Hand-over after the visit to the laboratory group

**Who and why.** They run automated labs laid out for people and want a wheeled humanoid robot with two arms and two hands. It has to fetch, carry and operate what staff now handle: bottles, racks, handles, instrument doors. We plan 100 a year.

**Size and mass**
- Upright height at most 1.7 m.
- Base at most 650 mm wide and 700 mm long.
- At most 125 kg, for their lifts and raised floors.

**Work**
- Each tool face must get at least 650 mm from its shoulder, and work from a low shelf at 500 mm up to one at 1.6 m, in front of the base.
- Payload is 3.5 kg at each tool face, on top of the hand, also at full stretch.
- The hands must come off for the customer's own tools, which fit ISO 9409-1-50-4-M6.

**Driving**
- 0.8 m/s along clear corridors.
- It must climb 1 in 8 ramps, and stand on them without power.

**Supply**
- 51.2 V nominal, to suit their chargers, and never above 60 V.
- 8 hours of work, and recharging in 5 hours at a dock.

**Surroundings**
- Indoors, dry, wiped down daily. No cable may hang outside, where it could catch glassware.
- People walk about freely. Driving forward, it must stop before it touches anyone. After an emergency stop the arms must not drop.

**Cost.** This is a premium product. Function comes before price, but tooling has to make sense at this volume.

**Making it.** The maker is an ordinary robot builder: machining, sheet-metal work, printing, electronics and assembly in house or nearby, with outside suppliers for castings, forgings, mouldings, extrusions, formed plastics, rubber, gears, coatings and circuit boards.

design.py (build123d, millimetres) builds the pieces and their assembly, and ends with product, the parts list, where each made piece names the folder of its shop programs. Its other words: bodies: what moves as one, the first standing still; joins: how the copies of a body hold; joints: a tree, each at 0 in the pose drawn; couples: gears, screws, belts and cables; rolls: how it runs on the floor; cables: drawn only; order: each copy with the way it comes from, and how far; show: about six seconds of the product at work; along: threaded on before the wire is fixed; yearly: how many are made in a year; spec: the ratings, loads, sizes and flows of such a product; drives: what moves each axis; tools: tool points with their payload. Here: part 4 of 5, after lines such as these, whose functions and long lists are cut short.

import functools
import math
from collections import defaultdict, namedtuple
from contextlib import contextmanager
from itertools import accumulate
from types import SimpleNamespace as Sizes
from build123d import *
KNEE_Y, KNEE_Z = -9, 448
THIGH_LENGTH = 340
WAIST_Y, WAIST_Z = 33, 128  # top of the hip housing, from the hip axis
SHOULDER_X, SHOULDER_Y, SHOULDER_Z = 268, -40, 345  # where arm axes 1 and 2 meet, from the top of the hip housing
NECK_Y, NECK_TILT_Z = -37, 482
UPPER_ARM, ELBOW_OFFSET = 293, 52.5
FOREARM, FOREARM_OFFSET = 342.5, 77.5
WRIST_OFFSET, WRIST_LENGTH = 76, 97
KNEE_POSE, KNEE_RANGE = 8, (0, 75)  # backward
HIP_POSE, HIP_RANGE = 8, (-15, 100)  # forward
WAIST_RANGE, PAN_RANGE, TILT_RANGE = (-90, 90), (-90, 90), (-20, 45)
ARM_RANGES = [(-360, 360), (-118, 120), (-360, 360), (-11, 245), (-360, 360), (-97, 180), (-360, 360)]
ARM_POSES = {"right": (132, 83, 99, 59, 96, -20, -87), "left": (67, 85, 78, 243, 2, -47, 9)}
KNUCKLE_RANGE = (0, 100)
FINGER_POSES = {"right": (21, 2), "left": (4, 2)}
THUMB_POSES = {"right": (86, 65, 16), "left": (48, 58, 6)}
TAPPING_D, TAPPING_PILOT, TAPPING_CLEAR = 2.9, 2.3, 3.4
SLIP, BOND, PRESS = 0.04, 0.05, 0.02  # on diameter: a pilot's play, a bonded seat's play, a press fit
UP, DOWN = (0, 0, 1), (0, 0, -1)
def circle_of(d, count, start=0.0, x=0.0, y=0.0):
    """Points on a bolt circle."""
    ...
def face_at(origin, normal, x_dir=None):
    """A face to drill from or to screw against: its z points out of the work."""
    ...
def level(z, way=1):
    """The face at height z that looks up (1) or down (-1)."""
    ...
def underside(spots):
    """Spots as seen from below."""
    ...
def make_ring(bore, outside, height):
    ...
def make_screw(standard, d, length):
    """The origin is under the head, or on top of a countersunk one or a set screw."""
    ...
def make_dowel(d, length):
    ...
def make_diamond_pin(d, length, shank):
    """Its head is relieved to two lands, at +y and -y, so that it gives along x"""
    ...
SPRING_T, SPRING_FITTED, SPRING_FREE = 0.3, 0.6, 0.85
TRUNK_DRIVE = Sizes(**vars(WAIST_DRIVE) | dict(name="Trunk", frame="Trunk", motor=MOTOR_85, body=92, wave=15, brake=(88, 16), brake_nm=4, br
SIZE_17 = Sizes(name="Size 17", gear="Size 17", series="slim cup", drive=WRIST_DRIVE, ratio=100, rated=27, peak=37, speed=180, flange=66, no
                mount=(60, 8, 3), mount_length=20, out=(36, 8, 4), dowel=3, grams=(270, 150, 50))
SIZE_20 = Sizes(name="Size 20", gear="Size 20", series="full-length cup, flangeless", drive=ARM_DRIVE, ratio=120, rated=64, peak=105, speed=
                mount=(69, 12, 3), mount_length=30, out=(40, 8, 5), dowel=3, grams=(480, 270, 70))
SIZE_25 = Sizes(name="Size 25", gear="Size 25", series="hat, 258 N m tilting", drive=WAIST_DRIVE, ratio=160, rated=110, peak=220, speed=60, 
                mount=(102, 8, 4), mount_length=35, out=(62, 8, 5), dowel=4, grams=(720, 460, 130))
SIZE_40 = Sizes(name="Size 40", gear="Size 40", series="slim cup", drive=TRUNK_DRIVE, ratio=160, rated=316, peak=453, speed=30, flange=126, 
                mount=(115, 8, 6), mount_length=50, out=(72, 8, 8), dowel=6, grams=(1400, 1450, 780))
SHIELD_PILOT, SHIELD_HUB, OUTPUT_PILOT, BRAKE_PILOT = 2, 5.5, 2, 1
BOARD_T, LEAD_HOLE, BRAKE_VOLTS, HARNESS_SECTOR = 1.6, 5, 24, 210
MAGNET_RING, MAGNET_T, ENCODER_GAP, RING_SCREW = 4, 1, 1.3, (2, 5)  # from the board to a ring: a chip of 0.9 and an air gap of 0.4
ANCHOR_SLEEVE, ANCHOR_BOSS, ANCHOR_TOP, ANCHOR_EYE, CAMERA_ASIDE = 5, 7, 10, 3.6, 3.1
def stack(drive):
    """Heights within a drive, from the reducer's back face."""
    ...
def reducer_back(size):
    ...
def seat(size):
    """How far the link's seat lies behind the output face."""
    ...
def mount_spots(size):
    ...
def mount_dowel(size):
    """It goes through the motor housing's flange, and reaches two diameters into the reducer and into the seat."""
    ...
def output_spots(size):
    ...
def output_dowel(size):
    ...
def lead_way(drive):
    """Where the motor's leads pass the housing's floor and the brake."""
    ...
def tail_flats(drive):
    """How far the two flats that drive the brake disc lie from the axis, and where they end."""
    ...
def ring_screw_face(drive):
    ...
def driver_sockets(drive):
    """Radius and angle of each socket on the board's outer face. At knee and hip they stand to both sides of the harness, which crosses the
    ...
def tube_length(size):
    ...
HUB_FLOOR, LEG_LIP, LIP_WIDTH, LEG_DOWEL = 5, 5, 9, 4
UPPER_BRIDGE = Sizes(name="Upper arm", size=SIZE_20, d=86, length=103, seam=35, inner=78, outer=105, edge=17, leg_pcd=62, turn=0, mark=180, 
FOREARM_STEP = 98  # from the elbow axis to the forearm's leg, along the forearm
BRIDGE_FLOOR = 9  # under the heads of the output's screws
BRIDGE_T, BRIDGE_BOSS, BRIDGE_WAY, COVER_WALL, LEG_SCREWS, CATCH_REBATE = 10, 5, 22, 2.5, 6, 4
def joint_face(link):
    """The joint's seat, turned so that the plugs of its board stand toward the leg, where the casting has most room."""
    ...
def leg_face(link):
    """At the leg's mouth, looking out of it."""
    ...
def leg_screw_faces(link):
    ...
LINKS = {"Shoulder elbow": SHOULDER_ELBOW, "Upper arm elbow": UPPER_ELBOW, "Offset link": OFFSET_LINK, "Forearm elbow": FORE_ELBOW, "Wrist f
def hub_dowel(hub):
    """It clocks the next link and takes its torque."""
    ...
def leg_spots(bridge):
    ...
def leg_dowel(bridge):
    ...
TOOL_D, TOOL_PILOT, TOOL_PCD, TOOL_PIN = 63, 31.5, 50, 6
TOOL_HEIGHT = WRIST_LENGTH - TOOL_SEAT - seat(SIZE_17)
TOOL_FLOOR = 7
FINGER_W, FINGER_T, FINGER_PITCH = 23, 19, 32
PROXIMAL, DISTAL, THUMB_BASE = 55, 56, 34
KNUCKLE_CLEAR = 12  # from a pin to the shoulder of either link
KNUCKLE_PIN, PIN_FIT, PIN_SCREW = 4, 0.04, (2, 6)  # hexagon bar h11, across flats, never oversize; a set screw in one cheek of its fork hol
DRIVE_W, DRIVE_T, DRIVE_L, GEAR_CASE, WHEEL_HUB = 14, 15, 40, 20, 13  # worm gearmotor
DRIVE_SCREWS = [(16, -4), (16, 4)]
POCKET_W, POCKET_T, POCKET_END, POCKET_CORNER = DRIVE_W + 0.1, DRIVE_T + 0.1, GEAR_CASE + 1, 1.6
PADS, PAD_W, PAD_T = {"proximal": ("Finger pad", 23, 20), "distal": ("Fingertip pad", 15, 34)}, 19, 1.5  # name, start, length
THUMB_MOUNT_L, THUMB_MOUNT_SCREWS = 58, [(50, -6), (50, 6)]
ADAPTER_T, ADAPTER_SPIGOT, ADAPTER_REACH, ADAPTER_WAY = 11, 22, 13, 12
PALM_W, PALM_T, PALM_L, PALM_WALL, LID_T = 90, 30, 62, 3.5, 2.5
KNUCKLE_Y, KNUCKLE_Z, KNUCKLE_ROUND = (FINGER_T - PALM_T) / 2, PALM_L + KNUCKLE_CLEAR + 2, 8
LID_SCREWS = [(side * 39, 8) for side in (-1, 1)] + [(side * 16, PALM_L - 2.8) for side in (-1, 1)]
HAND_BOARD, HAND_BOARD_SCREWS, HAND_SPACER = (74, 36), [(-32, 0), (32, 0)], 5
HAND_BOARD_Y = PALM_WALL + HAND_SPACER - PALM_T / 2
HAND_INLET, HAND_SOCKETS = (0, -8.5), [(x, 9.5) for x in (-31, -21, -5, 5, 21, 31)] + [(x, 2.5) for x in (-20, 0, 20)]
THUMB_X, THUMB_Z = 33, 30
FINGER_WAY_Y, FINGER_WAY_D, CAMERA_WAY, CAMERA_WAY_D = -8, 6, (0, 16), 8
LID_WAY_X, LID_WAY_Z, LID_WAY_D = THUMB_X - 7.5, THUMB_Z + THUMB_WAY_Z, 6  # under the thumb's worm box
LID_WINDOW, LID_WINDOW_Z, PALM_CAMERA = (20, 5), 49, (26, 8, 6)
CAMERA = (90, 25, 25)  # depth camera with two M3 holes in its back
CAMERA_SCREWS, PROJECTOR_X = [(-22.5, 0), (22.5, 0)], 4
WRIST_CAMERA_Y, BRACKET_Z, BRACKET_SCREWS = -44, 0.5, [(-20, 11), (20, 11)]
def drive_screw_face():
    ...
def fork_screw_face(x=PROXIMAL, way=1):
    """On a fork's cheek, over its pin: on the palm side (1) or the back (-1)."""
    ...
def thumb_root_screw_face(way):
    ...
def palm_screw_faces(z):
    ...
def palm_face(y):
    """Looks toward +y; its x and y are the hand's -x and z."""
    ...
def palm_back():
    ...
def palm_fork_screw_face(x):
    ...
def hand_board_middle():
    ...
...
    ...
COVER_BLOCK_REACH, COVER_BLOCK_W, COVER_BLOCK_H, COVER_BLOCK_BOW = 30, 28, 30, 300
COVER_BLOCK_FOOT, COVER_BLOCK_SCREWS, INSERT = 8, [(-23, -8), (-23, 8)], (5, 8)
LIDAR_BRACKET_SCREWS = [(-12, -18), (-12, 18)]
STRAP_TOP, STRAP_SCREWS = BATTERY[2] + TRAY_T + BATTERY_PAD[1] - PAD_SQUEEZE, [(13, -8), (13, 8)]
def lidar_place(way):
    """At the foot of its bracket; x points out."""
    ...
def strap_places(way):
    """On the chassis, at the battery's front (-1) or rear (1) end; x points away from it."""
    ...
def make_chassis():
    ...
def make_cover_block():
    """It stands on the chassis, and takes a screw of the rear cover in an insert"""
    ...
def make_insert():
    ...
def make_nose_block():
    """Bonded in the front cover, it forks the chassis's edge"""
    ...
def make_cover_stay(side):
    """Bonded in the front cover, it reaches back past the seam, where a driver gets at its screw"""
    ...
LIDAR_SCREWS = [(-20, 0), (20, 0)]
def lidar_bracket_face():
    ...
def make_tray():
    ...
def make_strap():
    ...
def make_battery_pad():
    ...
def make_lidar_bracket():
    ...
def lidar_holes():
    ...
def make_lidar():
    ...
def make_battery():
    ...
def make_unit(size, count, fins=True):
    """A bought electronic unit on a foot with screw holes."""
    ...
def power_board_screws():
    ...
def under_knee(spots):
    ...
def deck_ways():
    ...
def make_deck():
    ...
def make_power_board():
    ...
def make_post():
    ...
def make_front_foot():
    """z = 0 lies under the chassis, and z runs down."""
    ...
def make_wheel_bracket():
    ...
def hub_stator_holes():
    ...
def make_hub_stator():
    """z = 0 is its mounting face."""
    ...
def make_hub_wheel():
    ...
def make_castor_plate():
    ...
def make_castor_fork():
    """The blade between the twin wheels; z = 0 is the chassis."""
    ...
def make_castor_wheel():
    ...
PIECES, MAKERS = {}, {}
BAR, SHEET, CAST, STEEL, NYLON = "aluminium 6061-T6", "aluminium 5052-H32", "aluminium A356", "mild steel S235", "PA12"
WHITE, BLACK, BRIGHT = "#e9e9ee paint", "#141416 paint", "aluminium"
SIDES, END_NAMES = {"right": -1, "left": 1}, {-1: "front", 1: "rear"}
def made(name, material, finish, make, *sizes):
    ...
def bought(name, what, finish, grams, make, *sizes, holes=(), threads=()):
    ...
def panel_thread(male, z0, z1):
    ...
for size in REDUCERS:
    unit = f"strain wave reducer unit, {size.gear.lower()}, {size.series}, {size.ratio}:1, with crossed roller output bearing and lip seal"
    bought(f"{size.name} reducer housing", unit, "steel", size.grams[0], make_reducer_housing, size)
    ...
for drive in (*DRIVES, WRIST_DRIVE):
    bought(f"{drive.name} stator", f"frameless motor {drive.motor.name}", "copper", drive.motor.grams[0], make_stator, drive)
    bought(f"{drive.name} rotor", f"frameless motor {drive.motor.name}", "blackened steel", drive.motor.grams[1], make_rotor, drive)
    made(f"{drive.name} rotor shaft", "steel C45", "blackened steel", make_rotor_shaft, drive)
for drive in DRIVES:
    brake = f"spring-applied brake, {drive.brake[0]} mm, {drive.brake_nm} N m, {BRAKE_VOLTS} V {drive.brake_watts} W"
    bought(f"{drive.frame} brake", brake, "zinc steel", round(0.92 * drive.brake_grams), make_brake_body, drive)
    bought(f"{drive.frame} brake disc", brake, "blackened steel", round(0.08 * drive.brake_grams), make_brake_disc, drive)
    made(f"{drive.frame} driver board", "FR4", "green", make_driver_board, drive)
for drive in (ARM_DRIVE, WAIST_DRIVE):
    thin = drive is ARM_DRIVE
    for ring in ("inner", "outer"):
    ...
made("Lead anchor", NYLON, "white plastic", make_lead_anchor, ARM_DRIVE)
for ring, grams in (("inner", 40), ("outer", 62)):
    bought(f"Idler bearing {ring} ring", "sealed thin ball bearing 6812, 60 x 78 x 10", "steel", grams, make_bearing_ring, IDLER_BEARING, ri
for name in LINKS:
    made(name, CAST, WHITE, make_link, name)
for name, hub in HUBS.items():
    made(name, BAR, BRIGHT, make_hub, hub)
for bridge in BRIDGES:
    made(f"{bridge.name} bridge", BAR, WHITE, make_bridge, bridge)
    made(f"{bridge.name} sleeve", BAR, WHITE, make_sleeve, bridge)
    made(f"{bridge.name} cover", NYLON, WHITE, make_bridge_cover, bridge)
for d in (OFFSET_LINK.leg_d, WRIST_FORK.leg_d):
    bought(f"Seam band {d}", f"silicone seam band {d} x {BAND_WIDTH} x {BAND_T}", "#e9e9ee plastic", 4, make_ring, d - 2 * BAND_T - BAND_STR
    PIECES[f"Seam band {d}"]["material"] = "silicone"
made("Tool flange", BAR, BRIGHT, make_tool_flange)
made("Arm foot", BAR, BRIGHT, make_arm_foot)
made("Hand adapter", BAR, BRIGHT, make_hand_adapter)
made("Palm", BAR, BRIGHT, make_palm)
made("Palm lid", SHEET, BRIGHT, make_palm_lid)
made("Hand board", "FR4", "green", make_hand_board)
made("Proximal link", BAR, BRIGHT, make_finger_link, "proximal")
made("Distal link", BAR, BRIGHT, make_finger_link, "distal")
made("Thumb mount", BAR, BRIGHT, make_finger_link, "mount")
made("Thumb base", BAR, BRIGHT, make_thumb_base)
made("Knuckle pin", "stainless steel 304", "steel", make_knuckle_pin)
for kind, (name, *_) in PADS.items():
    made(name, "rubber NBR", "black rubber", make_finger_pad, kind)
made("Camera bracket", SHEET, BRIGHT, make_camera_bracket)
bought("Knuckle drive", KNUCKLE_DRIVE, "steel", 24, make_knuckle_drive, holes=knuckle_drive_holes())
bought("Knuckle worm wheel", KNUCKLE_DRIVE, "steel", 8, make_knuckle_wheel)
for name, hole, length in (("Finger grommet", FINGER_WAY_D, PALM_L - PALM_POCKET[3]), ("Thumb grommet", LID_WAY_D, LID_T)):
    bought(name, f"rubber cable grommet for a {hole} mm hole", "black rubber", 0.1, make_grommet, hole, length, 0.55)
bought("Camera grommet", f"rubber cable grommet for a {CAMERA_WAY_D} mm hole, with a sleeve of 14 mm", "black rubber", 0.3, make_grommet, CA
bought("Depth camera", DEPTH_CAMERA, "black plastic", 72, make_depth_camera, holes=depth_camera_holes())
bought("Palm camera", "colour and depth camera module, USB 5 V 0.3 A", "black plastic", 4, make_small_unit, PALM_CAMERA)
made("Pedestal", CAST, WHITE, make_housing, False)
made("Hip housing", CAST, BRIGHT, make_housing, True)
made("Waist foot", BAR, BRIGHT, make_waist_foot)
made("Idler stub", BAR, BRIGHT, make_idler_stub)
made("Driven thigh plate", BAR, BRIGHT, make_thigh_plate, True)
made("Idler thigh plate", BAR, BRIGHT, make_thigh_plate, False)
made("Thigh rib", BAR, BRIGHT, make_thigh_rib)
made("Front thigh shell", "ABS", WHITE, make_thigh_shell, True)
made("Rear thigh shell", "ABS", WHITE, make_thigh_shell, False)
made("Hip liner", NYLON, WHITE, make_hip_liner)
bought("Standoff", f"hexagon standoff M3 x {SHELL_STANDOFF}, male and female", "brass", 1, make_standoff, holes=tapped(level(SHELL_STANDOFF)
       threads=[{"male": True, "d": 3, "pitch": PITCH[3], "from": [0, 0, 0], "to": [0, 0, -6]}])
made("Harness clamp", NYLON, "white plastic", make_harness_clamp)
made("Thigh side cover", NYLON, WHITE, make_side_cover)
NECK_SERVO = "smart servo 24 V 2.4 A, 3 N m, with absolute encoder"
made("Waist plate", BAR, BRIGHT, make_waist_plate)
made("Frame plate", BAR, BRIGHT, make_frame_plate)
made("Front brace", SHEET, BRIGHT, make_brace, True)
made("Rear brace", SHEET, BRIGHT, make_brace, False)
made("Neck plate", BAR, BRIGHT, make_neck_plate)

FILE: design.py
made("Chest shell", "ABS", WHITE, make_torso_shell, True)
made("Back shell", "ABS", WHITE, make_torso_shell, False)
made("Chest block", NYLON, "white plastic", make_shell_block, True)
made("Back block", NYLON, "white plastic", make_shell_block, False)
made("Collar", NYLON, BLACK, make_collar)
made("Neck", NYLON, BLACK, make_neck)
made("Head shell", NYLON, WHITE, make_head_shell)
made("Visor", NYLON, "#050506 paint", make_visor)
made("Camera window", "acrylic", "#2a2d2f plastic", make_camera_window)  # cast optical sheet, neutral grey, clear to infrared
for name, ring in BAFFLES.items():
    bought(name, "self-adhesive black foam ring {} x {} x {}".format(*ring), "black rubber", 0.2, make_ring, *ring)
    PIECES[name]["material"] = "foam"
for side, way in SIDES.items():
    made(f"{side.title()} light guide", "resin", "#5fd8e6 plastic", make_light_guide, way)
    made(f"{side.title()} ear cap", NYLON, WHITE, make_ear_cap, way)
    made(f"{side.title()} grille", NYLON, WHITE, make_grille, way)
bought("Light strip", "LED strip 24 V 1 W, cyan, side-firing", "white plastic", 4, make_light_strip)
bought("Neck servo", NECK_SERVO, "black plastic", 150, make_servo_case, holes=servo_holes())
bought("Neck servo horn", NECK_SERVO, BRIGHT, 15, make_servo_horn, holes=servo_horn_holes())
bought("Microphone array", "microphone array, USB 5 V 0.1 A", "black plastic", 6, make_small_unit, MICROPHONES)
bought("AI computer", "embedded AI computer, 200 TOPS, 19 V 60 W, with fan and Wi-Fi 6", "dark grey paint", 900, make_unit, AI_COMPUTER, 4)
bought("Neck converter", "DC converter 48 V to 24 V 5 A, off under 36 V", "dark grey paint", 150, make_unit, NECK_CONVERTER, 2)
bought("Speaker", "boxed speaker 4 ohm 3 W", "black plastic", 60, make_unit, SPEAKER, 2, False)
bought("Stop button", "short-body mushroom stop switch, 22 mm, latching, 2 NC", "red plastic", 45, make_stop_button, threads=panel_thread(True, 0, -13))
bought("Panel nut", "panel nut M22 x 1", "black plastic", 3, make_panel_nut, threads=panel_thread(False, 0, 4))

HUB_MOTOR = "hub servo motor 170 mm, 48 V 200 W, 10 N m, with encoder, 9 N m parking brake and polyurethane tyre"
CASTOR = "twin-wheel swivel castor 76 mm, 80 kg, plate 60 x 60"
made("Chassis", STEEL, "dark grey paint", make_chassis)
made("Deck", BAR, BRIGHT, make_deck)
bought("Deck grommet", f"rubber cable grommet for a {DECK_WAY_D} mm hole", "black rubber", 3, make_grommet, DECK_WAY_D, DECK_T, 1.5)
made("Deck post", BAR, BRIGHT, make_post)
made("Front foot", BAR, BRIGHT, make_front_foot)
made("Battery tray", STEEL, "zinc steel", make_tray)
made("Battery strap", STEEL, "zinc steel", make_strap)
bought("Battery pad", f"self-adhesive EPDM foam tape {STRAP_W} x {BATTERY_PAD[1]}", "black rubber", 2, make_battery_pad)
PIECES["Battery pad"]["material"] = "foam"
made("Lidar bracket", SHEET, BRIGHT, make_lidar_bracket)
made("Wheel bracket", BAR, BRIGHT, make_wheel_bracket)
bought("Wheel grommet", f"rubber cable grommet for a {WHEEL_WAY_D} mm hole", "black rubber", 0.8, make_grommet, WHEEL_WAY_D, CHASSIS_T, 1.2)
made("Front base cover", "ABS", WHITE, make_base_cover, -1)
made("Rear base cover", "ABS", WHITE, make_base_cover, 1)
made("Cover block", NYLON, "white plastic", make_cover_block)
bought("Insert", f"INSERT M4x{INSERT[1]}", None, None, make_insert)
made("Nose block", NYLON, "white plastic", make_nose_block)
for side, way in SIDES.items():
    made(f"{side.title()} cover stay", NYLON, "white plastic", make_cover_stay, way)
    bought(f"{side.title()} side edge", f"rubber safety edge, 2 NC, {side} side, plugged into the front one's end", "black rubber", 34, make_side_edge, way)
made("Lidar window", "acrylic", "#18181a plastic", make_lidar_window)  # cast infrared-pass sheet, 90% at 905 nm
made("Power board", "FR4", "green", make_power_board)
bought("Hub motor", HUB_MOTOR, "blackened steel", 1900, make_hub_stator, holes=hub_stator_holes())
bought("Drive wheel", HUB_MOTOR, "black rubber", 1500, make_hub_wheel)
bought("Castor plate", CASTOR, "zinc steel", 140, make_castor_plate)
bought("Castor fork", CASTOR, "black plastic", 110, make_castor_fork)
bought("Castor wheel", CASTOR, "black rubber", 170, make_castor_wheel)
bought("Battery", "lithium iron phosphate battery 51.2 V 30 Ah, 60 A, with 80 A fuse, protection board and thermistors", "dark grey paint", 14000, make_battery)
bought("Bumper", "rubber safety edge, 2 NC", "black rubber", 90, make_bumper)
bought("Rear edge", "rubber safety edge, 2 NC, round the rear", "black rubber", 180, make_rear_edge)
bought("Lidar", "solid-state lidar 12 V 3 W, with two zone outputs", "black plastic", 110, make_lidar, holes=lidar_holes())
bought("Ultrasonic sensor", "ultrasonic range sensor 12 V 0.3 W, with switching output", "#e9e9ee plastic", 18, make_sonar)
bought("Main switch", "latching power switch 22 mm, 60 V 5 A", "steel", 35, make_panel_part, 3, threads=panel_thread(True, 0, -13))
bought("Release button", "push button 22 mm, hold to run, 24 V 5 A", "black plastic", 25, make_panel_part, 3, threads=panel_thread(True, 0, -13))
bought("Service socket", "Ethernet and USB-C panel socket 22 mm", "black plastic", 20, make_panel_part, 2, threads=panel_thread(True, 0, -13))
bought("Dock contact", "sprung charging contact 22 mm, 60 V 20 A", "brass", 40, make_panel_part, 4, threads=panel_thread(True, 0, -13))
for name, unit in UNITS.items():
    bought(name, unit.what, "dark grey paint", unit.grams, make_unit, unit.size, unit.screws)

SCREW_NAMES = {"ISO4762": "Cap screw M", "ISO10642": "Countersunk screw M", "ISO7380": "Button screw M", "ISO4026": "Set screw M", "TAPPING": "Tapping screw "}


def standard_screw(standard, d, length):
    name = f"{SCREW_NAMES[standard]}{d}x{length}"
    bought(name, f"{standard} {'' if standard == 'TAPPING' else 'M'}{d}x{length}", None, None, make_screw, standard, d, length)
    return name


def dowel(d, length):
    bought(f"Dowel {d}x{length}", f"ISO2338 {d}x{length}", None, None, make_dowel, d, length)
    return f"Dowel {d}x{length}"


def diamond_pin(d, length, shank):
    name = f"Diamond pin {d}x{length}"
    bought(name, f"diamond locating pin, hardened steel, shank {d} m6 x {shank:g}, head {d - SLIP:g} x {length - shank:g}", "steel", round(0.0048 * d * d * length, 1), make_diamond_pin, d, length, shank)
    return name


def spacer(thread, length):
    bought(f"Spacer M{thread}x{length}", f"aluminium round spacer M{thread} x {length}, plain, outside {2 * thread:g}", BRIGHT, 0.4, make_ring, thread + 0.2, 2 * thread, length)
    return f"Spacer M{thread}x{length}"


# ================================================================ assembly
# Each step places its copies, and notes their body, their joins and the way they come.
PLACES, BODIES = defaultdict(list), defaultdict(list, base=[])
JOINS, JOINTS, COUPLES, DRIVEN, TOOLS, ROLLING, CABLES, STEPS = [], [], [], [], [], [], [], [[]]
HERE, BOARDS = Location(), {}


def located(place):
    return place.location if isinstance(place, Plane) else place


def spot(frame, *point):
    return [round(v, 4) for v in (located(frame) * Pos(*point)).position] if point else spot(frame, 0, 0, 0)


def heading(frame, way=UP):
    return [round(v, 7) for v in (located(frame) * Pos(*way)).position - located(frame).position]


def lay(name, place, body):
    PLACES[name].append(located(place))
    BODIES[body].append(f"{name}-{len(PLACES[name])}")
    return BODIES[body][-1]


def step(copies, way, travel):
    STEPS[-1].append({"put": list(copies), "from": list(way), "travel": travel} if STEPS[-1] else {"put": list(copies)})


def put(name, place, body, way=UP, travel=60, nest=HERE, **joined):
    """One copy, from "way" in its own frame; press=, glue= or snap= name the copy that it is joined to."""
    copy = lay(name, located(place) * nest.inverse(), body)
    step([copy], heading(place, way), travel)
    JOINS.extend([copy, other, kind] for kind, other in joined.items())
    return copy


def put_unit(place, way, travel, *parts):
    """The parts of one bought unit: (name, body) each."""
    copies = [lay(name, place, body) for name, body in parts]
    step(copies, heading(place, way), travel)
    return copies


def put_each(name, face, spots, body, travel=20):
    copies = [lay(name, located(face) * Pos(x, y), body) for x, y in spots]
    step(copies, heading(face), travel)
    return copies


def screws(face, spots, body, d, length, standard="ISO4762"):
    """Those that go into metal are set with a thread locker, which is not listed"""
    return put_each(standard_screw(standard, d, length), face, spots, body, length + 2)


@contextmanager
def group(name, frame, way=UP, travel=100):
    """What is built aside, and then brought in as one."""
    STEPS.append([])
    yield
    steps = STEPS.pop()
    STEPS[-1].append({"group": name, "steps": steps})
    STEPS[-1].append({"put": [f"@{name}"], "from": heading(frame, way), "travel": travel})


def at(frame, *moves):
    return functools.reduce(lambda a, b: a * located(b), moves, located(frame))


def lifted(frame, z, way=1):
    return at(frame, level(z, way))


def hinge(name, on, moves, frame, span=None, pose=0, way=UP):
    JOINTS.append({"name": name, "type": "hinge", "on": on, "moves": moves, "at": spot(frame), "axis": heading(frame, way)})
    if span:
        JOINTS[-1]["range"] = [span[0] - pose, span[1] - pose]


def fit_board(name, face, spots, body, thread, gap, length):
    """A board on spacers, screwed to a face."""
    put_each(spacer(thread, gap), face, spots, body)
    put(name, lifted(face, gap), body, travel=30)
    screws(lifted(face, gap + BOARD_T), spots, body, thread, length)


def fit_dowels(face, spots, body, d, length, depth, piece):
    """Pressed so deep into a piece."""
    for x, y in spots:
        put(dowel(d, length), at(face, Pos(x, y, -depth)), body, travel=depth + 5, press=piece)


def fit_pin_pair(face, spots, body, d, length, depth, piece):
    """A dowel locates, and a diamond pin clocks: its lands stand square to the line between the two, so their distance may scatter."""
    (x0, y0), (x, y) = spots
    fit_dowels(face, spots[:1], body, d, length, depth, piece)
    put(diamond_pin(d, length, depth), at(face, Pos(x, y, -depth), Rot(0, 0, math.degrees(math.atan2(y - y0, x - x0)))), body, travel=depth + 5, press=piece)


def fit_bearing(drive, place, way, case, rotor, shaft):
    outer, inner = put_unit(place, way, 30, (f"Bearing {drive.bearing_name} outer ring", case), (f"Bearing {drive.bearing_name} inner ring", rotor))
    JOINS.append([inner, shaft, "press"])
    return outer


def fit_encoder_ring(drive, bore, place, way, body, tip):
    """tip: how far from the axis its set screw bears."""
    put(f"Encoder ring {bore}", place, body, way, 10)
    screws(at(place, ring_screw_face(drive).offset(tip + RING_SCREW[1] - drive.ring / 2)), [(0, 0)], body, *RING_SCREW, "ISO4026")


def fit_servo_joint(name, size, mount, output, case, driven, sense=1):
    """Builds a joint and bolts it to its seat. mount and output: the output face, as the housing and as the output lie."""
    drive, z, back = size.drive, stack(size.drive), lifted(mount, reducer_back(size))
    rotor, board, board_screws = f"{name} rotor", lifted(back, z.board - BOARD_T, -1), circle_of(drive.pcd, 3)
    with group(f"{name} joint", mount, travel=tube_length(size) + 15):
        housing = put(f"{size.name} motor housing", back, case)
        stator = put(f"{drive.name} stator", back, case, travel=50, glue=housing)
        put(f"Bearing spring {drive.bearing[1]}", lifted(back, z.bearing - SPRING_FITTED), case)
        with group(f"{name} rotor shaft", back, travel=80):  # a mandrel in its bore leads it into the stator
            shaft = put(f"{drive.name} rotor shaft", back, rotor)
            magnets = put(f"{drive.name} rotor", back, rotor, glue=shaft)
            race = fit_bearing(drive, lifted(back, -SHIELD_HUB), UP, case, rotor, shaft)
            fit_bearing(drive, lifted(back, z.bearing), DOWN, case, rotor, shaft)
        with group(f"{name} shield", back, travel=35):
            shield = put(f"{size.gear} shield", back, case, glue=race)
            put(f"Shaft seal {drive.seal[0]}", lifted(back, z.seal), case, travel=10, press=shield)
        wave = put(f"{size.name} wave generator", mount, rotor, travel=20, press=shaft)  # the shaft's tail stands on the press table
        put(f"Shaft seal {drive.tube}", lifted(back, z.tube_seal), rotor, travel=10, press=wave)
        with group(f"{name} reducer", mount, travel=tube_length(size) + 5):
            gear = [lay(f"{size.name} reducer housing", mount, case), lay(f"{size.name} reducer output", output, driven)]
            step(gear, UP, 0)
            put(f"{size.name} cable tube", lifted(back, z.tube_end), driven, DOWN, 60, press=gear[1])
            fit_dowels(output, output_dowel(size), driven, size.dowel, round(2.5 * size.dowel + 0.4) if size.dowel < 6 else 16, 1.5 * size.dowel, gear[1])
            fit_dowels(lifted(back, 0, -1), mount_dowel(size), case, size.dowel, 4 * size.dowel + size.foot, 2 * size.dowel, gear[0])
        put_unit(lifted(back, z.back), DOWN, 40, (f"{drive.frame} brake", case), (f"{drive.frame} brake disc", rotor))
        fit_encoder_ring(drive, drive.bearing[0], lifted(back, z.shaft_end - MAGNET_T), DOWN, rotor, tail_flats(drive)[0])
        put_each(spacer(drive.screw[0], drive.spacer), lifted(back, z.brake, -1), board_screws, case)
        put(f"{drive.frame} driver board", lifted(board, -BOARD_T), case, travel=30)
        fit_encoder_ring(drive, drive.tube, at(board, Pos(0, 0, ENCODER_GAP), Rot(0, 0, 160)), UP, driven, (drive.tube + PRESS) / 2)
        if drive.frame == "Arm":
            with group(f"{name} lead anchor", board, travel=20):
                anchor = put("Lead anchor", board, case)
                JOINS.extend([sleeve, anchor, "glue"] for sleeve in put_each(spacer(drive.screw[0], ANCHOR_SLEEVE), board, board_screws, case))
        screws(lifted(board, ANCHOR_SLEEVE * (drive.frame == "Arm")), board_screws, case, *drive.screw)
    screws(lifted(mount, -size.front), mount_spots(size), case, size.mount[2], size.mount_length)
    BOARDS[name] = (drive, board, case)
    hinge(rotor, case, rotor, mount)
    COUPLES.append({"follows": rotor, "drive": name, "ratio": -sense * size.ratio, "between": [wave, gear[1]], "unit": True})
    DRIVEN.append({"joint": name, "by": [stator, magnets], "rated": size.rated, "peak": size.peak, "speed": size.speed, "brake": True})


# ---------------------------------------------------------------- base
KNEE = Pos(0, KNEE_Y, KNEE_Z)
THIGH = KNEE * Rot(-KNEE_POSE, 0, 0)
HIP = THIGH * Pos(0, 0, THIGH_LENGTH) * Rot(HIP_POSE, 0, 0)

TORSO = HIP * Pos(0, WAIST_Y, WAIST_Z)


def fit_units(on_deck):
    floor = DECK_Z + DECK_T if on_deck else CHASSIS_TOP
    for name, unit in UNITS.items():
        if unit.on_deck == on_deck:
            put_each(name, level(floor), unit.spots, "base", 80)
    screws(level(floor + 3), unit_holes(on_deck), "base", 4, 10)


def fit_drive_wheel(side, way, chassis):
    wheel, axle = f"{side} wheel", Plane((way * BRACKET_X, WHEEL_Y, WHEEL_D / 2), (0, 1, 0), (1, 0, 0))
    hub = lifted(axle, way * BRACKET_T / 2, way)
    with group(f"{side} wheel unit", HERE, DOWN, 120):
        fit_pin_pair(level(CHASSIS_Z), bracket_spots(way, BRACKET_DOWELS), "base", 6, 16, 8, put("Wheel bracket", axle, "base"))
        motor = put_unit(hub, UP, 30, ("Hub motor", "base"), ("Drive wheel", wheel))
        screws(lifted(hub, -BRACKET_T, -1), circle_of(*HUB_SCREWS), "base", 5, 30)
    screws(level(CHASSIS_TOP), bracket_spots(way, BRACKET_BOLTS), "base", 8, 20)
    put("Wheel grommet", Pos(way * WHEEL_WAY_X, WHEEL_Y, CHASSIS_TOP), "base", travel=15, press=chassis)
    hinge(wheel, "base", wheel, axle)
    DRIVEN.append({"joint": wheel, "by": motor, "rated": 10, "peak": 25, "speed": 675, "brake": True})
    ROLLING.append([wheel, motor[1]])


def fit_castor(side, way):
    fork, wheel, top = f"{side} castor swivel", f"{side} castor wheel", Pos(way * CASTOR_X, CASTOR_Y, CHASSIS_Z) * Rot(0, 0, 90)
    axle = top * Pos(CASTOR_TRAIL, 0, CASTOR_D / 2 - CHASSIS_Z) * Rot(90, 0, 0)
    parts = [lay("Castor plate", top, "base"), lay("Castor fork", top, fork), lay("Castor wheel", axle, wheel)]
    step(parts, DOWN, 30)
    screws(lifted(top, -4, -1), CASTOR_SCREWS, "base", 6, 10)
    hinge(fork, "base", fork, top)
    hinge(wheel, fork, wheel, axle)
    ROLLING.append([wheel, parts[2]])


def fit_panel_part(name, face, body, wall):
    put(name, face, body, travel=45)
    put("Panel nut", lifted(face, -wall, -1), body, travel=40)


def fit_straps(way):
    for k, place in enumerate(strap_places(way)):
        with group(f"{END_NAMES[way]} strap {k + 1}", place, travel=30):
            put("Battery pad", at(place, Pos(-4 - BATTERY_PAD[0] / 2, 0, STRAP_TOP)), "base", DOWN, 10, glue=put("Battery strap", place, "base"))
        screws(lifted(place, 2), STRAP_SCREWS, "base", 4, 8)


def fit_lidar(way):
    with group(f"{END_NAMES[way]} lidar", HERE):
        put("Lidar bracket", lidar_place(way), "base")
        face = at(lidar_place(way), lidar_bracket_face())
        lidar = put("Lidar", lifted(face, -2, -1), "base")
        screws(face, LIDAR_SCREWS, "base", 3, 6)
        put("Lidar baffle", lifted(face, -2 - LIDAR[2], -1), "base", travel=10, glue=lidar)
    screws(lifted(lidar_place(way), 2), LIDAR_BRACKET_SCREWS, "base", 4, 10)


def build_base():
    chassis = put("Chassis", level(CHASSIS_Z), "base")
    put_each("Deck post", level(CHASSIS_TOP), POSTS, "base")
    screws(level(CHASSIS_Z, -1), underside(POSTS), "base", 8, 25)
    put_each("Front foot", level(CHASSIS_Z, -1), underside(FRONT_FEET), "base", 60)
    screws(level(CHASSIS_TOP), FRONT_FEET, "base", 8, 25)
    for side, way in SIDES.items():
        fit_castor(side, way)
        fit_drive_wheel(side, way, chassis)
    put("Wheel grommet", Pos(*CHASSIS_WAY, CHASSIS_TOP), "base", travel=15, press=chassis)
    put("Battery tray", HERE, "base")
    screws(level(BATTERY_Z), TRAY_SCREWS, "base", 3, 10, "ISO10642")
    for k, place in enumerate(cover_blocks(1)):
        with group(f"cover block {k + 1}", place):
            put("Insert", at(place, Plane((-0.1, 0, COVER_BLOCK_H / 2), UP, (1, 0, 0))), "base", travel=12, press=put("Cover block", place, "base"))
        screws(lifted(place, COVER_BLOCK_FOOT), COVER_BLOCK_SCREWS, "base", 4, 16)
    fit_straps(-1)
    fit_lidar(-1)
    fit_units(False)
    with group("deck", HERE):
        deck, top = put("Deck", level(DECK_Z), "base"), level(DECK_Z + DECK_T)
        for x, y in deck_ways():
            put("Deck grommet", at(top, Pos(x, y)), "base", travel=15, press=deck)
        fit_units(True)
        fit_board("Power board", at(top, Pos(0, POWER_BOARD_Y)), power_board_screws(), "base", 3, STANDOFF, 16)
        fit_pin_pair(top, under_knee(PEDESTAL_DOWELS), "base", PEDESTAL_DOWEL, 20, DECK_T, deck)
        put("Pedestal", KNEE, "base")
        screws(level(DECK_Z, -1), underside(under_knee(PEDESTAL_SCREWS)), "base", 10, 30, "ISO10642")
    screws(level(DECK_Z + DECK_T), POSTS, "base", 8, 25)


def close_base():
    """All from the side or from above, with the robot on its wheels."""
    put("Battery", Pos(0, BATTERY_Y, BATTERY_Z), "base", (0, 1, 0), 360)
    fit_straps(1)
    fit_lidar(1)
    for way, end in END_NAMES.items():
        with group(f"{end} base cover", HERE, (0, way, 0), 400):
            cover = put(f"{end.title()} base cover", HERE, "base")
            put("Lidar window", skirt_face(0, LIDAR_Z, way), "base", travel=10, glue=cover)
            put("Ultrasonic sensor", skirt_face(0, SONAR_Z, way), "base", travel=30, glue=cover)
            if way < 0:
                put("Bumper", HERE, "base", (0, -1, 0), 80, glue=cover)
                for place, (side, out) in zip(cover_blocks(way), SIDES.items()):
                    put("Nose block", place, "base", (-1, 0, 0), 30, glue=cover)
                    put(f"{side.title()} cover stay", HERE, "base", (-out, 0, 0), 30, glue=cover)
                    put(f"{side.title()} side edge", HERE, "base", (out, 0, 0), 20, glue=cover)
            else:
                put("Rear edge", HERE, "base", (0, 1, 0), 380, glue=cover)
                for part, (x, z) in [*PANEL_PARTS.items(), *(("Dock contact", place) for place in CHARGE_CONTACTS)]:
                    fit_panel_part(part, skirt_face(x, z, way), "base", BASE_WALL + (CORNER_SAG if part == "Release button" else PANEL_SAG))
        if way < 0:
            screws(level(DECK_Z + DECK_T + STAY_T), [(side * STAY_SCREW[0], STAY_SCREW[1]) for side in (-1, 1)], "base", 4, 25)
    for face in cover_screw_faces():
        screws(face, [(0, 0)], "base", 4, 10, "ISO7380")


# ---------------------------------------------------------------- trunk
def fit_trunk_joint(name, housing, thigh, body, sense):
    fit_servo_joint(name, SIZE_40, at(housing, trunk_joint_face(name == "hip", TRUNK_OUTPUT)), at(thigh, Plane.YZ.offset(TRUNK_OUTPUT)), body, "thigh", sense)
    stub = put("Idler stub", at(housing, idler_face()), body, travel=20)
    screws(at(housing, idler_face().offset(IDLER_FLANGE_T)), circle_of(*IDLER_SCREWS), body, 4, 12, "ISO10642")
    return stub


def build_trunk():
    thigh_top = THIGH * Pos(0, 0, THIGH_LENGTH)
    driven, idler = at(THIGH, thigh_side(THIGH_PLATE_X)), at(THIGH, Plane((-THIGH_PLATE_X, 0, 0), UP, (-1, 0, 0)))
    rib_spots, sunk = [(x, way * RIB_Y) for x in RIB_SCREWS for way in (-1, 1)], THIGH_PLATE_T - 7
    stubs = [fit_trunk_joint("knee", KNEE, THIGH, "base", -1)]
    with group("thigh frame", driven, travel=30):
        put("Driven thigh plate", driven, "thigh")
        for way in (-1, 1):
            put("Thigh rib", at(THIGH, Plane((0, way * RIB_Y + RIB_T / 2, 0), (1, 0, 0), (0, -1, 0))), "thigh", (-1, 0, 0), 20)
        screws(lifted(driven, sunk), rib_spots, "thigh", 6, 25)
    screws(lifted(driven, THIGH_PLATE_T - 8.5), thigh_turned(output_spots(SIZE_40)), "thigh", 8, 20)
    with group("hip", driven, DOWN, 30):
        housing = put("Hip housing", HIP, "hip")
        stubs.append(fit_trunk_joint("hip", HIP, thigh_top, "hip", -1))
        fit_pin_pair(TORSO, WAIST_DOWELS, "hip", SIZE_25.dowel, 12, 6, housing)
        put("Waist foot", TORSO, "hip", travel=15)
        screws(lifted(TORSO, WAIST_FOOT - WAIST_SUNK), circle_of(*WAIST_SCREWS), "hip", 4, 30)
        fit_servo_joint("waist", SIZE_25, lifted(TORSO, WAIST_OUTPUT), lifted(TORSO, WAIST_OUTPUT), "hip", "torso")
    screws(at(driven, Pos(THIGH_LENGTH, 0, THIGH_PLATE_T - 8.5)), thigh_turned(output_spots(SIZE_40)), "thigh", 8, 20)
    with group("idler plate", idler, travel=30):
        plate_copy = put("Idler thigh plate", idler, "thigh")
        for end, body, stub in zip((0, THIGH_LENGTH), ("base", "hip"), stubs):
            races = put_unit(at(idler, Pos(end, 0, 2)), DOWN, 20, ("Idler bearing outer ring", "thigh"), ("Idler bearing inner ring", body))
            JOINS.extend([[races[0], plate_copy, "press"], [races[1], stub, "glue"]])
    screws(lifted(idler, sunk), rib_spots, "thigh", 6, 25)
    put_each("Harness clamp", lifted(idler, THIGH_PLATE_T), [(x, 0) for x in HARNESS_CLAMPS], "thigh")
    screws(lifted(idler, THIGH_PLATE_T + HARNESS_CLAMP[2]), harness_screws(), "thigh", 3, 12, "ISO10642")
    shell_spots = [(x, way * SHELL_SCREW_Y) for x in SHELL_SCREWS for way in (-1, 1)]
    for plate_face in (driven, idler):
        put_each("Standoff", lifted(plate_face, THIGH_PLATE_T), shell_spots, "thigh")
    with group("front thigh shell", THIGH, (0, -1, 0), 140):
        shells = [put("Front thigh shell", THIGH, "thigh")]
        put("Hip liner", THIGH, "thigh", (0, 1, 0), 80, glue=shells[0])
    shells.append(put("Rear thigh shell", THIGH, "thigh", (0, 1, 0), 90))
    for plate_face in (driven, idler):
        side_face = lifted(plate_face, THIGH_HALF - THIGH_PLATE_X)
        screws(side_face, shell_spots, "thigh", 3, 6, "ISO10642")
        JOINS.append([put("Thigh side cover", side_face, "thigh", travel=15, nest=SIDE_COVER_NEST, snap=shells[0]), shells[1], "snap"])
    hinge("knee", "base", "thigh", KNEE, KNEE_RANGE, KNEE_POSE, (-1, 0, 0))
    hinge("hip", "thigh", "hip", HIP, HIP_RANGE, HIP_POSE, (1, 0, 0))
    hinge("waist", "hip", "torso", TORSO, WAIST_RANGE)


# ---------------------------------------------------------------- torso and head
def flank(way, x):
    """A face of the torso that looks to one side; its own x and y are the torso's y and way times z."""
    return at(TORSO, face_at((way * x, 0, 0), (way, 0, 0)))


def fit_neck_servo(name, place, case_body, horn_body, way, span):
    DRIVEN.append({"joint": name, "by": put_unit(place, way, 60, ("Neck servo", case_body), ("Neck servo horn", horn_body)), "rated": 3, "peak": 6, "speed": 90})
    hinge(name, case_body, horn_body, place, span)


def build_torso():
    put("Waist plate", lifted(TORSO, WAIST_PLATE_Z), "torso")
    screws(lifted(TORSO, WAIST_PLATE_Z + WAIST_PLATE_T), output_spots(SIZE_25), "torso", 5, 20)
    for side, way in SIDES.items():
        outside = flank(way, FRAME_X + FRAME_T)
        with group(f"{side} frame", outside):
            put("Frame plate", at(TORSO, Plane.YZ.offset(FRAME_X if way > 0 else -FRAME_X - FRAME_T)), "torso")
            units = [("Speaker", SPEAKER, at(outside, Pos(SPEAKER_PLACE[0], way * SPEAKER_PLACE[1]), Rot(0, 0, 45 - 45 * way)), 2)]
            if way > 0:
                units.append(("AI computer", AI_COMPUTER, at(lifted(outside, -FRAME_T, -1), Pos(AI_PLACE[0], -AI_PLACE[1])), 4))
            else:
                units.append(("Neck converter", NECK_CONVERTER, at(outside, Pos(AI_PLACE[0], -AI_PLACE[1]), Rot(0, 0, 90)), 2))
            for name, size, place, count in units:
                put(name, place, "torso")
                screws(lifted(place, 3), unit_screws(size, count=count), "torso", 4, 10)
            foot = at(outside, Pos(SHOULDER_Y, way * SHOULDER_Z), Rot(0, 0, FOOT_TURNS[way]))
            put("Arm foot", foot, "torso")
            screws(lifted(foot, FOOT_FLANGE_T), circle_of(*FOOT_SCREWS), "torso", 5, 16)
        screws(outside, [(y, way * (WAIST_PLATE_Z + WAIST_PLATE_T / 2 + 1)) for y in WAIST_PLATE_SCREWS], "torso", 6, 20)
    plate_top = lifted(TORSO, NECK_PLATE_Z + NECK_PLATE_T)
    with group("neck plate", TORSO):
        put("Neck plate", lifted(TORSO, NECK_PLATE_Z), "torso")
        fit_neck_servo("neck pan", at(TORSO, Pos(0, NECK_Y, NECK_PLATE_Z - SERVO_H / 2), Rot(0, 0, 90)), "torso", "neck", DOWN, PAN_RANGE)
        screws(plate_top, [(y, NECK_Y + x) for x, y in SERVO_SCREWS], "torso", 2.5, 12, "ISO10642")
        put("Collar", TORSO, "torso")
        screws(lifted(TORSO, NECK_PLATE_Z, -1), underside(COLLAR_SCREWS), "torso", TAPPING_D, 16, "TAPPING")
    for way in (-1, 1):
        screws(flank(way, FRAME_X + FRAME_T), [(SHOULDER_Y + y, way * (NECK_PLATE_Z + NECK_PLATE_T / 2)) for y in NECK_PLATE_SCREWS], "torso", 4, 16)
    for name, y, way in (("Front brace", FRAME_FRONT, -1), ("Rear brace", FRAME_BACK, 1)):
        face = at(TORSO, Plane((0, y, 0), (-way, 0, 0), (0, way, 0)))
        put(name, face, "torso")
        screws(lifted(face, BRACE_T), brace_screw_spots(), "torso", 5, 12)


def build_head():
    put("Neck", TORSO, "neck")
    screws(at(TORSO, Pos(0, NECK_Y, NECK_FLOOR + NECK_FLOOR_T)), circle_of(*HORN_SCREWS), "neck", 2.5, 16)
    fit_neck_servo("neck tilt", at(TORSO, tilt_face(0)), "neck", "head", (0, 1, 0), TILT_RANGE)
    for way in (-1, 1):
        screws(at(TORSO, tilt_face(way * (SERVO_H / 2 + 4))), SERVO_SCREWS, "neck", 2.5, 8)
    camera = at(TORSO, Plane((0, CAMERA_BACK, CAMERA_Z), (1, 0, 0), (0, -1, 0)))
    with group("head", TORSO, travel=110):
        shell = put("Head shell", TORSO, "head")
        put("Microphone array", lifted(camera, -4, -1), "head", travel=15, glue=shell)
        put_each(spacer(3, CAMERA_SPACER), camera, CAMERA_SCREWS, "head")
        eye = put("Depth camera", lifted(camera, CAMERA_SPACER), "head")
        screws(lifted(camera, -4, -1), CAMERA_SCREWS, "head", 3, 16)
        put("Camera baffle", at(camera, Pos(PROJECTOR_X, 0, CAMERA_SPACER + CAMERA[2])), "head", travel=20, glue=eye)
        visor = put("Visor", TORSO, "head", (0, -1, 0), glue=shell)
        put("Camera window", TORSO, "head", (0, -1, 0), glue=visor)
    for side, way in SIDES.items():
        screws(at(TORSO, tilt_face(way * (SERVO_H / 2 + HORN_T + WEB_T))), circle_of(*HORN_SCREWS), "head", 2.5, 6)
        out = tuple(ear(way).z_dir)
        guide = put(f"{side.title()} light guide", TORSO, "head", out, 20, glue=shell)
        put("Light strip", at(TORSO, ear(way)), "head", travel=15, glue=guide)
        put(f"{side.title()} ear cap", TORSO, "head", out, 20, snap=guide)


def close_torso():
    with group("chest shell", TORSO, (0, -1, 0), 140):
        put("Chest block", TORSO, "torso", (0, 1, 0), glue=put("Chest shell", TORSO, "torso"))
    screws(at(TORSO, Plane((0, FRAME_FRONT, 0), (-1, 0, 0), (0, 1, 0))), CHEST_BOSSES, "torso", TAPPING_D, 13, "TAPPING")
    with group("back shell", TORSO, (0, 1, 0), 140):
        shell = put("Back shell", TORSO, "torso")
        put("Back block", TORSO, "torso", (0, -1, 0), glue=shell)
        for side, way in SIDES.items():
            put(f"{side.title()} grille", TORSO, "torso", (way, 0, 0), 30, glue=shell)
        fit_panel_part("Stop button", at(TORSO, stop_face()), "torso", SHELL_WALL + PANEL_SAG)
    screws(at(TORSO, Plane((0, FRAME_BACK + BRACE_T + 3, 0), (-1, 0, 0), (0, 1, 0))), BACK_WELLS, "torso", 4, 8)


# ---------------------------------------------------------------- arms
ARM_CHAIN = [((0, 0, 0), 0), ((0, 0, 0), -90), ((0, -UPPER_ARM, 0), 90), ((ELBOW_OFFSET, 0, 0), 90), ((FOREARM_OFFSET, -FOREARM, 0), 90), ((0, 0, 0), 90), ((WRIST_OFFSET, WRIST_LENGTH, 0), -90)]
ARM_JOINTS = ["shoulder swing", "shoulder lift", "upper arm roll", "elbow", "forearm roll", "wrist bend", "flange roll"]
ARM_BODIES = ["shoulder", "upper arm", "offset link", "forearm", "wrist fork", "wrist", "hand"]
# Where each casting lies in the frame of the axis that turns it.
LINK_PLACES = [Plane((0, 0, 0), (0, 1, 0), (1, 0, 0)), Plane((0, -UPPER_BRIDGE.length, 0), (0, -1, 0), (1, 0, 0)), Plane((ELBOW_OFFSET, 0, 0), (1, 0, 0), (0, -1, 0)),
               Plane((FOREARM_OFFSET, -FOREARM_STEP, 0), (0, -1, 0), (1, 0, 0)), Plane((0, 0, 0), (0, -1, 0), (-1, 0, 0)), Plane((WRIST_OFFSET, 0, 0), (0, 1, 0), (-1, 0, 0))]


def arm_frames(side):
    frame, frames = TORSO * Pos(SIDES[side] * SHOULDER_X, SHOULDER_Y, SHOULDER_Z) * Rot(0, 90 * SIDES[side], 0), []
    for (offset, twist), angle in zip(ARM_CHAIN, ARM_POSES[side]):
        frame = frame * Pos(*offset) * Rot(twist, 0, 0) * Rot(0, 0, angle)
        frames.append(frame)
    return frames


def link_output(link, place):
    """The output that turns a casting, under its hub or its bridge."""
    if hasattr(link, "hub"):
        return lifted(at(place, leg_face(link)), -link.hub.skirt, -1)
    return at(place, leg_face(link), Rot(0, 0, -link.bridge.turn), Pos(-link.bridge.length, 0, link.bridge.sunk))


def fit_on_hub(name, place, output, body):
    link = LINKS[name]
    hub = put("Roll hub" if link.band else "Shoulder hub", output, body, travel=30)
    screws(lifted(output, HUB_FLOOR), output_spots(link.hub.size), body, link.hub.size.out[2], 12)
    fit_dowels(lifted(output, link.hub.top), hub_dowel(link.hub), body, link.hub.thread, 12, 8, hub)
    put(name, place, body, (0, 1, 0), 30)
    for face in leg_screw_faces(link):
        screws(at(place, face), [(0, 0)], body, link.hub.thread, link.radial_length, "ISO10642")
    if link.band:
        band = lay(f"Seam band {link.leg_d}", lifted(at(place, leg_face(link)), 0, -1), body)
        STEPS[-1].append({"put": [band], "in_place": "opened"})


def fit_on_bridge(name, place, output, body, side):
    bridge = LINKS[name].bridge
    face = lifted(output, -bridge.sunk)
    with group(f"{side} {bridge.name.lower()} bridge", face, travel=70):
        plate_copy = put(f"{bridge.name} bridge", face, body)
        put(f"{bridge.name} sleeve", at(face, Rot(0, 0, bridge.mark)), body, DOWN, 15, glue=plate_copy)
        fit_dowels(lifted(face, 0, -1), underside(leg_dowel(bridge)), body, LEG_DOWEL, 16, 9, plate_copy)
        put(name, place, body, (0, 1, 0), 15)
        screws(lifted(face, BRIDGE_T), leg_spots(bridge), body, 4, 16)
    screws(lifted(output, BRIDGE_FLOOR), output_spots(bridge.size), body, bridge.size.out[2], 16)
    put(f"{bridge.name} cover", face, body, travel=25, snap=plate_copy)


def build_arm(side):
    frames, way = arm_frames(side), SIDES[side]
    mount, size, parent = at(flank(way, SHOULDER_OUTPUT), Pos(SHOULDER_Y, way * SHOULDER_Z), Rot(0, 0, FOOT_TURNS[way])), SIZE_20, "torso"
    for k, (frame, name) in enumerate(zip(frames, [*LINKS, None])):
        joint, body = f"{side} {ARM_JOINTS[k]}", f"{side} {ARM_BODIES[k]}"
        place = at(frame, LINK_PLACES[k]) if name else lifted(frame, -TOOL_HEIGHT)
        output = link_output(LINKS[name], place) if name else place
        hinge(joint, parent, body, frame, ARM_RANGES[k], ARM_POSES[side][k])
        fit_servo_joint(joint, size, mount, output, parent, body)
        if not name:
            break
        link = LINKS[name]
        if hasattr(link, "hub"):
            fit_on_hub(name, place, output, body)
        else:
            fit_on_bridge(name, place, output, body, side)
        mount, size, parent = at(place, joint_face(link).offset(seat(link.size))), link.size, body
    flange = put("Tool flange", output, body, travel=45)
    screws(lifted(output, TOOL_FLOOR), output_spots(SIZE_17), body, 4, 12)
    fit_dowels(frame, [(TOOL_PCD / 2, 0)], body, TOOL_PIN, 12, 6, flange)
    TOOLS.append({"on": flange, "at": spot(frame), "payload_kg": 3.5})
    build_hand(side, frame)


# ---------------------------------------------------------------- hands
def pin_frame(knuckle):
    """Its z is the knuckle's pin, the way the finger closes."""
    return at(knuckle, Rot(90, 0, 0))


def fit_knuckle_drive(link, pin, link_body, pin_body):
    parts = [lay("Knuckle drive", link, link_body), lay("Knuckle worm wheel", pin, pin_body)]
    step(parts, heading(link, (-1, 0, 0)), 35)
    screws(at(link, drive_screw_face()), DRIVE_SCREWS, link_body, 2, 10, "ISO10642")
    return parts


def fit_knuckle_pin(joint, pin, body, cheek, motor, way=1):
    """cheek: the face that its set screw goes in by."""
    put("Knuckle pin", pin, body, (0, 0, way), 80)
    screws(lifted(cheek, KNUCKLE_PIN / 2 + PIN_SCREW[1] - FINGER_T / 2), [(0, 0)], body, *PIN_SCREW, "ISO4026")
    DRIVEN.append({"joint": joint, "by": motor, "rated": 0.8, "peak": 1.5, "speed": 100})


def fit_finger(name, knuckle, parent, cheek, poses, way=1):
    for (kind, (pad, start, _)), pose in zip(PADS.items(), poses):
        body, link = f"{name} {kind}", at(knuckle, Rot(0, -pose, 0))
        with group(body, link, (1, 0, 0), 25):
            link_copy = put(f"{kind.title()} link", link, body)
            motor = fit_knuckle_drive(link, pin_frame(knuckle), body, parent)
            put(pad, at(link, Pos(start, 0, FINGER_T / 2)), body, travel=5, glue=link_copy)
        fit_knuckle_pin(body, pin_frame(knuckle), parent, cheek, motor, way)
        hinge(body, parent, body, pin_frame(knuckle), KNUCKLE_RANGE, pose)
        knuckle, parent, cheek = at(link, Pos(PROXIMAL, 0, 0)), body, at(link, fork_screw_face())


def palm_frame(flange):
    return lifted(flange, ADAPTER_T)


def finger_root(palm, x):
    return at(palm, Plane((x, KNUCKLE_Y, KNUCKLE_Z), UP, (0, 1, 0)))


def thumb_frames(side, palm):
    """Its mount on the lid, and its base."""
    way, turn = SIDES[side], math.radians(THUMB_POSES[side][0])
    root = (way * THUMB_X, PALM_T / 2 + LID_T + FINGER_T / 2, THUMB_Z)
    return at(palm, Plane(root, (-way, 0, 0), (0, 1, 0))), at(palm, Plane(root, (way * math.cos(turn), math.sin(turn), 0), UP))

def build_hand(side, flange):
    hand, way, palm = f"{side} hand", SIDES[side], palm_frame(flange)
    lid, (mount, base), thumb = at(palm, palm_face(PALM_T / 2)), thumb_frames(side, palm), f"{side} thumb turn"
    put("Hand adapter", flange, hand, travel=20)
    screws(lifted(flange, ADAPTER_T - 6.5), circle_of(TOOL_PCD, 4, 45), hand, 6, 12)
    with group(hand, palm, travel=25):
        palm_copy = put("Palm", palm, hand)
        fit_board("Hand board", at(palm, palm_face(PALM_WALL - PALM_T / 2), Pos(0, hand_board_middle())), HAND_BOARD_SCREWS, hand, 2.5, HAND_SPACER, 10)
        for name, x, out in (("middle", 0, 1), ("index", way, way), ("ring", -way, -way)):
            put("Finger grommet", at(palm, Pos(x * FINGER_PITCH, FINGER_WAY_Y, PALM_L)), hand, travel=25, press=palm_copy)
            fit_finger(f"{side} {name}", finger_root(palm, x * FINGER_PITCH), hand, at(palm, palm_fork_screw_face(x * FINGER_PITCH)), FINGER_POSES[side], -out)
    for face in palm_screw_faces(7):
        screws(at(palm, face), [(0, 0)], hand, 4, 10, "ISO10642")
    with group(f"{side} lid", lid, travel=20):
        put("Thumb mount", mount, hand)
        motor = fit_knuckle_drive(mount, base, hand, thumb)
        put("Thumb base", base, thumb, (1, 0, 0), 25)
        fit_knuckle_pin(thumb, base, thumb, at(base, thumb_root_screw_face(-way)), motor)
        lid_copy = put("Palm lid", lid, hand, DOWN, 10)
        put("Thumb grommet", at(lid, Pos(-way * LID_WAY_X, LID_WAY_Z, LID_T)), hand, travel=10, press=lid_copy)
        screws(lifted(mount, -FINGER_T / 2 - LID_T, -1), THUMB_MOUNT_SCREWS, hand, 3, 8)
        if way < 0:
            put("Palm camera", at(lid, Pos(0, LID_WINDOW_Z), level(0, -1)), hand, travel=10, glue=lid_copy)
    screws(lifted(lid, LID_T), LID_SCREWS, hand, 3, 8)
    hinge(thumb, hand, thumb, base, KNUCKLE_RANGE, THUMB_POSES[side][0], (0, 0, way))
    fit_finger(f"{side} thumb", at(base, Pos(THUMB_BASE, 0, 0)), thumb, at(base, fork_screw_face(THUMB_BASE, -1)), THUMB_POSES[side][1:])
    if way > 0:
        bracket = at(palm, Plane((0, -PALM_T / 2, BRACKET_Z), UP, (0, -1, 0)))
        put("Camera bracket", bracket, hand)
        screws(lifted(at(palm, palm_back()), 2), BRACKET_SCREWS, hand, 3, 8)
        put("Camera grommet", at(palm, palm_back(), Pos(*CAMERA_WAY, 2)), hand, travel=10, press=palm_copy)
        face = at(bracket, camera_bracket_face())
        put("Depth camera", lifted(face, -2, -1), hand, travel=10)
        screws(face, CAMERA_SCREWS, hand, 3, 6)


def build_robot():
    build_base()
    build_trunk()
    build_torso()
    build_head()
    for side in SIDES:
        build_arm(side)
    close_torso()
    close_base()


def copies(name):
    piece = MAKERS[name]()
    return [place * piece for place in PLACES[name]]


# ================================================================ cables
BEND = 3.1  # a cable's bend radius, in diameters
ARM_CABLE, CAMERA_CABLE, WHEEL_CABLE, BATTERY_CABLE, PLUG_ROOM = 3.4, 2.5, 6.5, 6, 21.5
POLES, POLE_PITCH = {"plus": 1, "minus": -1}, 5  # in an XT30 plug
# In each casting: from its leg toward its joint's board.
LINK_WAYS = {"Shoulder elbow": [(0, -100, 0), (-40, -40, 0)], "Upper arm elbow": [(0, -58, 0), (-12, -32, 0)], "Offset link": [(-52.5, -66, 0), (-26, -30, -42)], "Forearm elbow": [(0, -56, 0), (-24, -22, 0)],
             "Wrist fork": [(0, -132, 0), (-30, -113, 0), (-47, -97, 0), (-57, -73, 0), (-60, -40, 0)], "Wrist elbow": [(-3, -36, 0), (-15, -19, 0)]}


def run(body, frame, *points):
    return [(body, Vector(spot(frame, *point))) for point in points]


def wire(d, *runs):
    """A cable through corners, each of them rounded."""
    corners = [corner for stretch in runs for corner in stretch]
    ways = [(b - a).normalized() for (_, a), (_, b) in zip(corners, corners[1:])]
    through = [(*corners[0], ways[0])]
    for (body, point), before, after in zip(corners[1:], ways, ways[1:]):
        reach = max(BEND * d * math.tan(math.radians(before.get_angle(after)) / 2), 0.5)
        through += [(body, point - before * reach, before), (body, point + after * reach, after)]
    through.append((*corners[-1], ways[-1]))
    CABLES.append({"d": d, "finish": "black rubber", "through": [[body, [round(v, 2) for v in point], [round(v, 4) for v in way]] for body, point, way in through]})


def plugged(joint, socket, room=PLUG_ROOM, pole=0):
    """Down into a socket of a joint's board, or into one of its poles."""
    drive, board, body = BOARDS[joint]
    r, angle = driver_sockets(drive)[socket]
    return run(body, at(board, Rot(0, 0, angle)), *((r, pole * POLE_PITCH / 2, z) for z in (room, 0)))


def on_axis(joint, z, aside=0.0):
    """Down through the lead anchor's eye, into the cable tube."""
    _, board, body = BOARDS[joint]
    return run(body, board, (0, aside, z), (0, aside, -2))


def wire_joints():
    for joint, (drive, board, body) in BOARDS.items():
        z, x = stack(drive), lead_way(drive)[0]
        wire(3, run(body, board, (x, 0, z.board - BOARD_T - z.floor - 1), (x, 0, 9 if drive is TRUNK_DRIVE else PLUG_ROOM - 2)), plugged(joint, "motor", PLUG_ROOM - 2))
        wire(1.2, run(body, board, (x - 2.4, 1.6, -BOARD_T - drive.spacer - 2), (x - 2.4, 1.6, 9)), plugged(joint, "brake", 9))


def through_link(name, place, body, aside):
    """From the joint before it into a casting; aside: out of the casting's parting plane."""
    link, points = LINKS[name], []
    if not hasattr(link, "hub"):
        face = lifted(link_output(link, place), -link.bridge.sunk)
        way = Vector(heading(located(face).inverse() * place)) * aside
        points = run(body, face, *((x + way.X, way.Y, link.bridge.outer - link.bridge.inner - COVER_WALL - 2.2) for x in (0, link.bridge.length)))
    return points + run(body, place, *((x, y, z + aside) for x, y, z in LINK_WAYS[name]))


def wire_arm(side):
    frames, joints, hand = arm_frames(side), [f"{side} {name}" for name in ARM_JOINTS], f"{side} hand"
    palm, way = palm_frame(frames[-1]), SIDES[side]
    camera = run("torso", TORSO, (20 + 8 * way, SHOULDER_Y, AI_TOP), (20 + 8 * way, SHOULDER_Y, 275), (21 * way, SHOULDER_Y, 305)) + on_axis(joints[0], PLUG_ROOM - 2, CAMERA_ASIDE)
    for k, name in enumerate(LINKS):
        place, body = at(frames[k], LINK_PLACES[k]), f"{side} {ARM_BODIES[k]}"
        wire(ARM_CABLE, plugged(joints[k], "supply out")[::-1], on_axis(joints[k], PLUG_ROOM), through_link(name, place, body, 0), plugged(joints[k + 1], "supply in"))
        camera += through_link(name, place, body, -CAMERA_ASIDE) + on_axis(joints[k + 1], PLUG_ROOM, CAMERA_ASIDE)
    board = at(palm, palm_face(HAND_BOARD_Y + BOARD_T), Pos(0, hand_board_middle()))
    wire(ARM_CABLE, plugged(joints[-1], "supply out")[::-1], on_axis(joints[-1], PLUG_ROOM), run(hand, palm, (0, 0, 0)), run(hand, board, (*HAND_INLET, 2)))
    if way > 0:
        wire(CAMERA_CABLE, camera, run(hand, palm, (CAMERA_ASIDE, 0, 0), (CAMERA_ASIDE, 0, CAMERA_WAY[1]), (0, WRIST_CAMERA_Y + CAMERA[1] / 2, CAMERA_WAY[1])))
    else:
        wire(CAMERA_CABLE, camera, run(hand, palm, (0, CAMERA_ASIDE, 0), (0, CAMERA_ASIDE, 14), (0, 11, 32), (0, 11, LID_WINDOW_Z - PALM_CAMERA[1] / 2)))
    wire_hand(side, palm, board)


RIBBON, RIBBON_PITCH, LOOP_TOP = 0.4, 2.1, 7.5  # a knuckle's lead is a five-core ribbon, 2 wide; two lie side by side
ROUND_NOSE = (DRIVE_T + RIBBON) / 2 + 0.1


def round_knuckle(knuckle, parent, body, pose, y, way_z):
    """From the parent's way, a loop rises between the fork's cheeks; the ribbon comes down from it round the back of the worm box, into the groove.
    The loop holds the 14 mm that the box winds up as the knuckle closes."""
    wall, top = RIBBON - KNUCKLE_CLEAR, max(LOOP_TOP + (way_z - ROUND_NOSE * math.radians(pose)) / 2, way_z + 3)
    wrap = (90 + pose) / 4
    nose = [circle_of(2 * ROUND_NOSE / math.cos(math.radians(wrap / 2)), 1, 180 + wrap * (k + 0.5))[0] for k in range(4)]
    return run(parent, knuckle, (wall, y, way_z), (wall, y, top), (-ROUND_NOSE, y, top)) + run(body, knuckle, *((x, y, z) for x, z in nose))


def along_finger(name, knuckle, parent, poses, count, y, way_z):
    """To the drive in the first or the second link; the second's lead passes under the first's motor."""
    points, under_motor = [], -ROUND_NOSE + 0.55
    for k, (kind, pose) in enumerate(zip(PADS, poses[:count])):
        body, link = f"{name} {kind}", at(knuckle, Rot(0, -pose, 0))
        points += round_knuckle(knuckle, parent, body, pose, y, way_z)
        if k == count - 1:
            return points + run(body, link, (KNUCKLE_CLEAR + 2, y, -ROUND_NOSE))
        points += run(body, link, (GEAR_CASE, y, -ROUND_NOSE), (POCKET_END + 0.1, y, under_motor))
        knuckle, parent, way_z = at(link, Pos(PROXIMAL, 0, 0)), body, under_motor
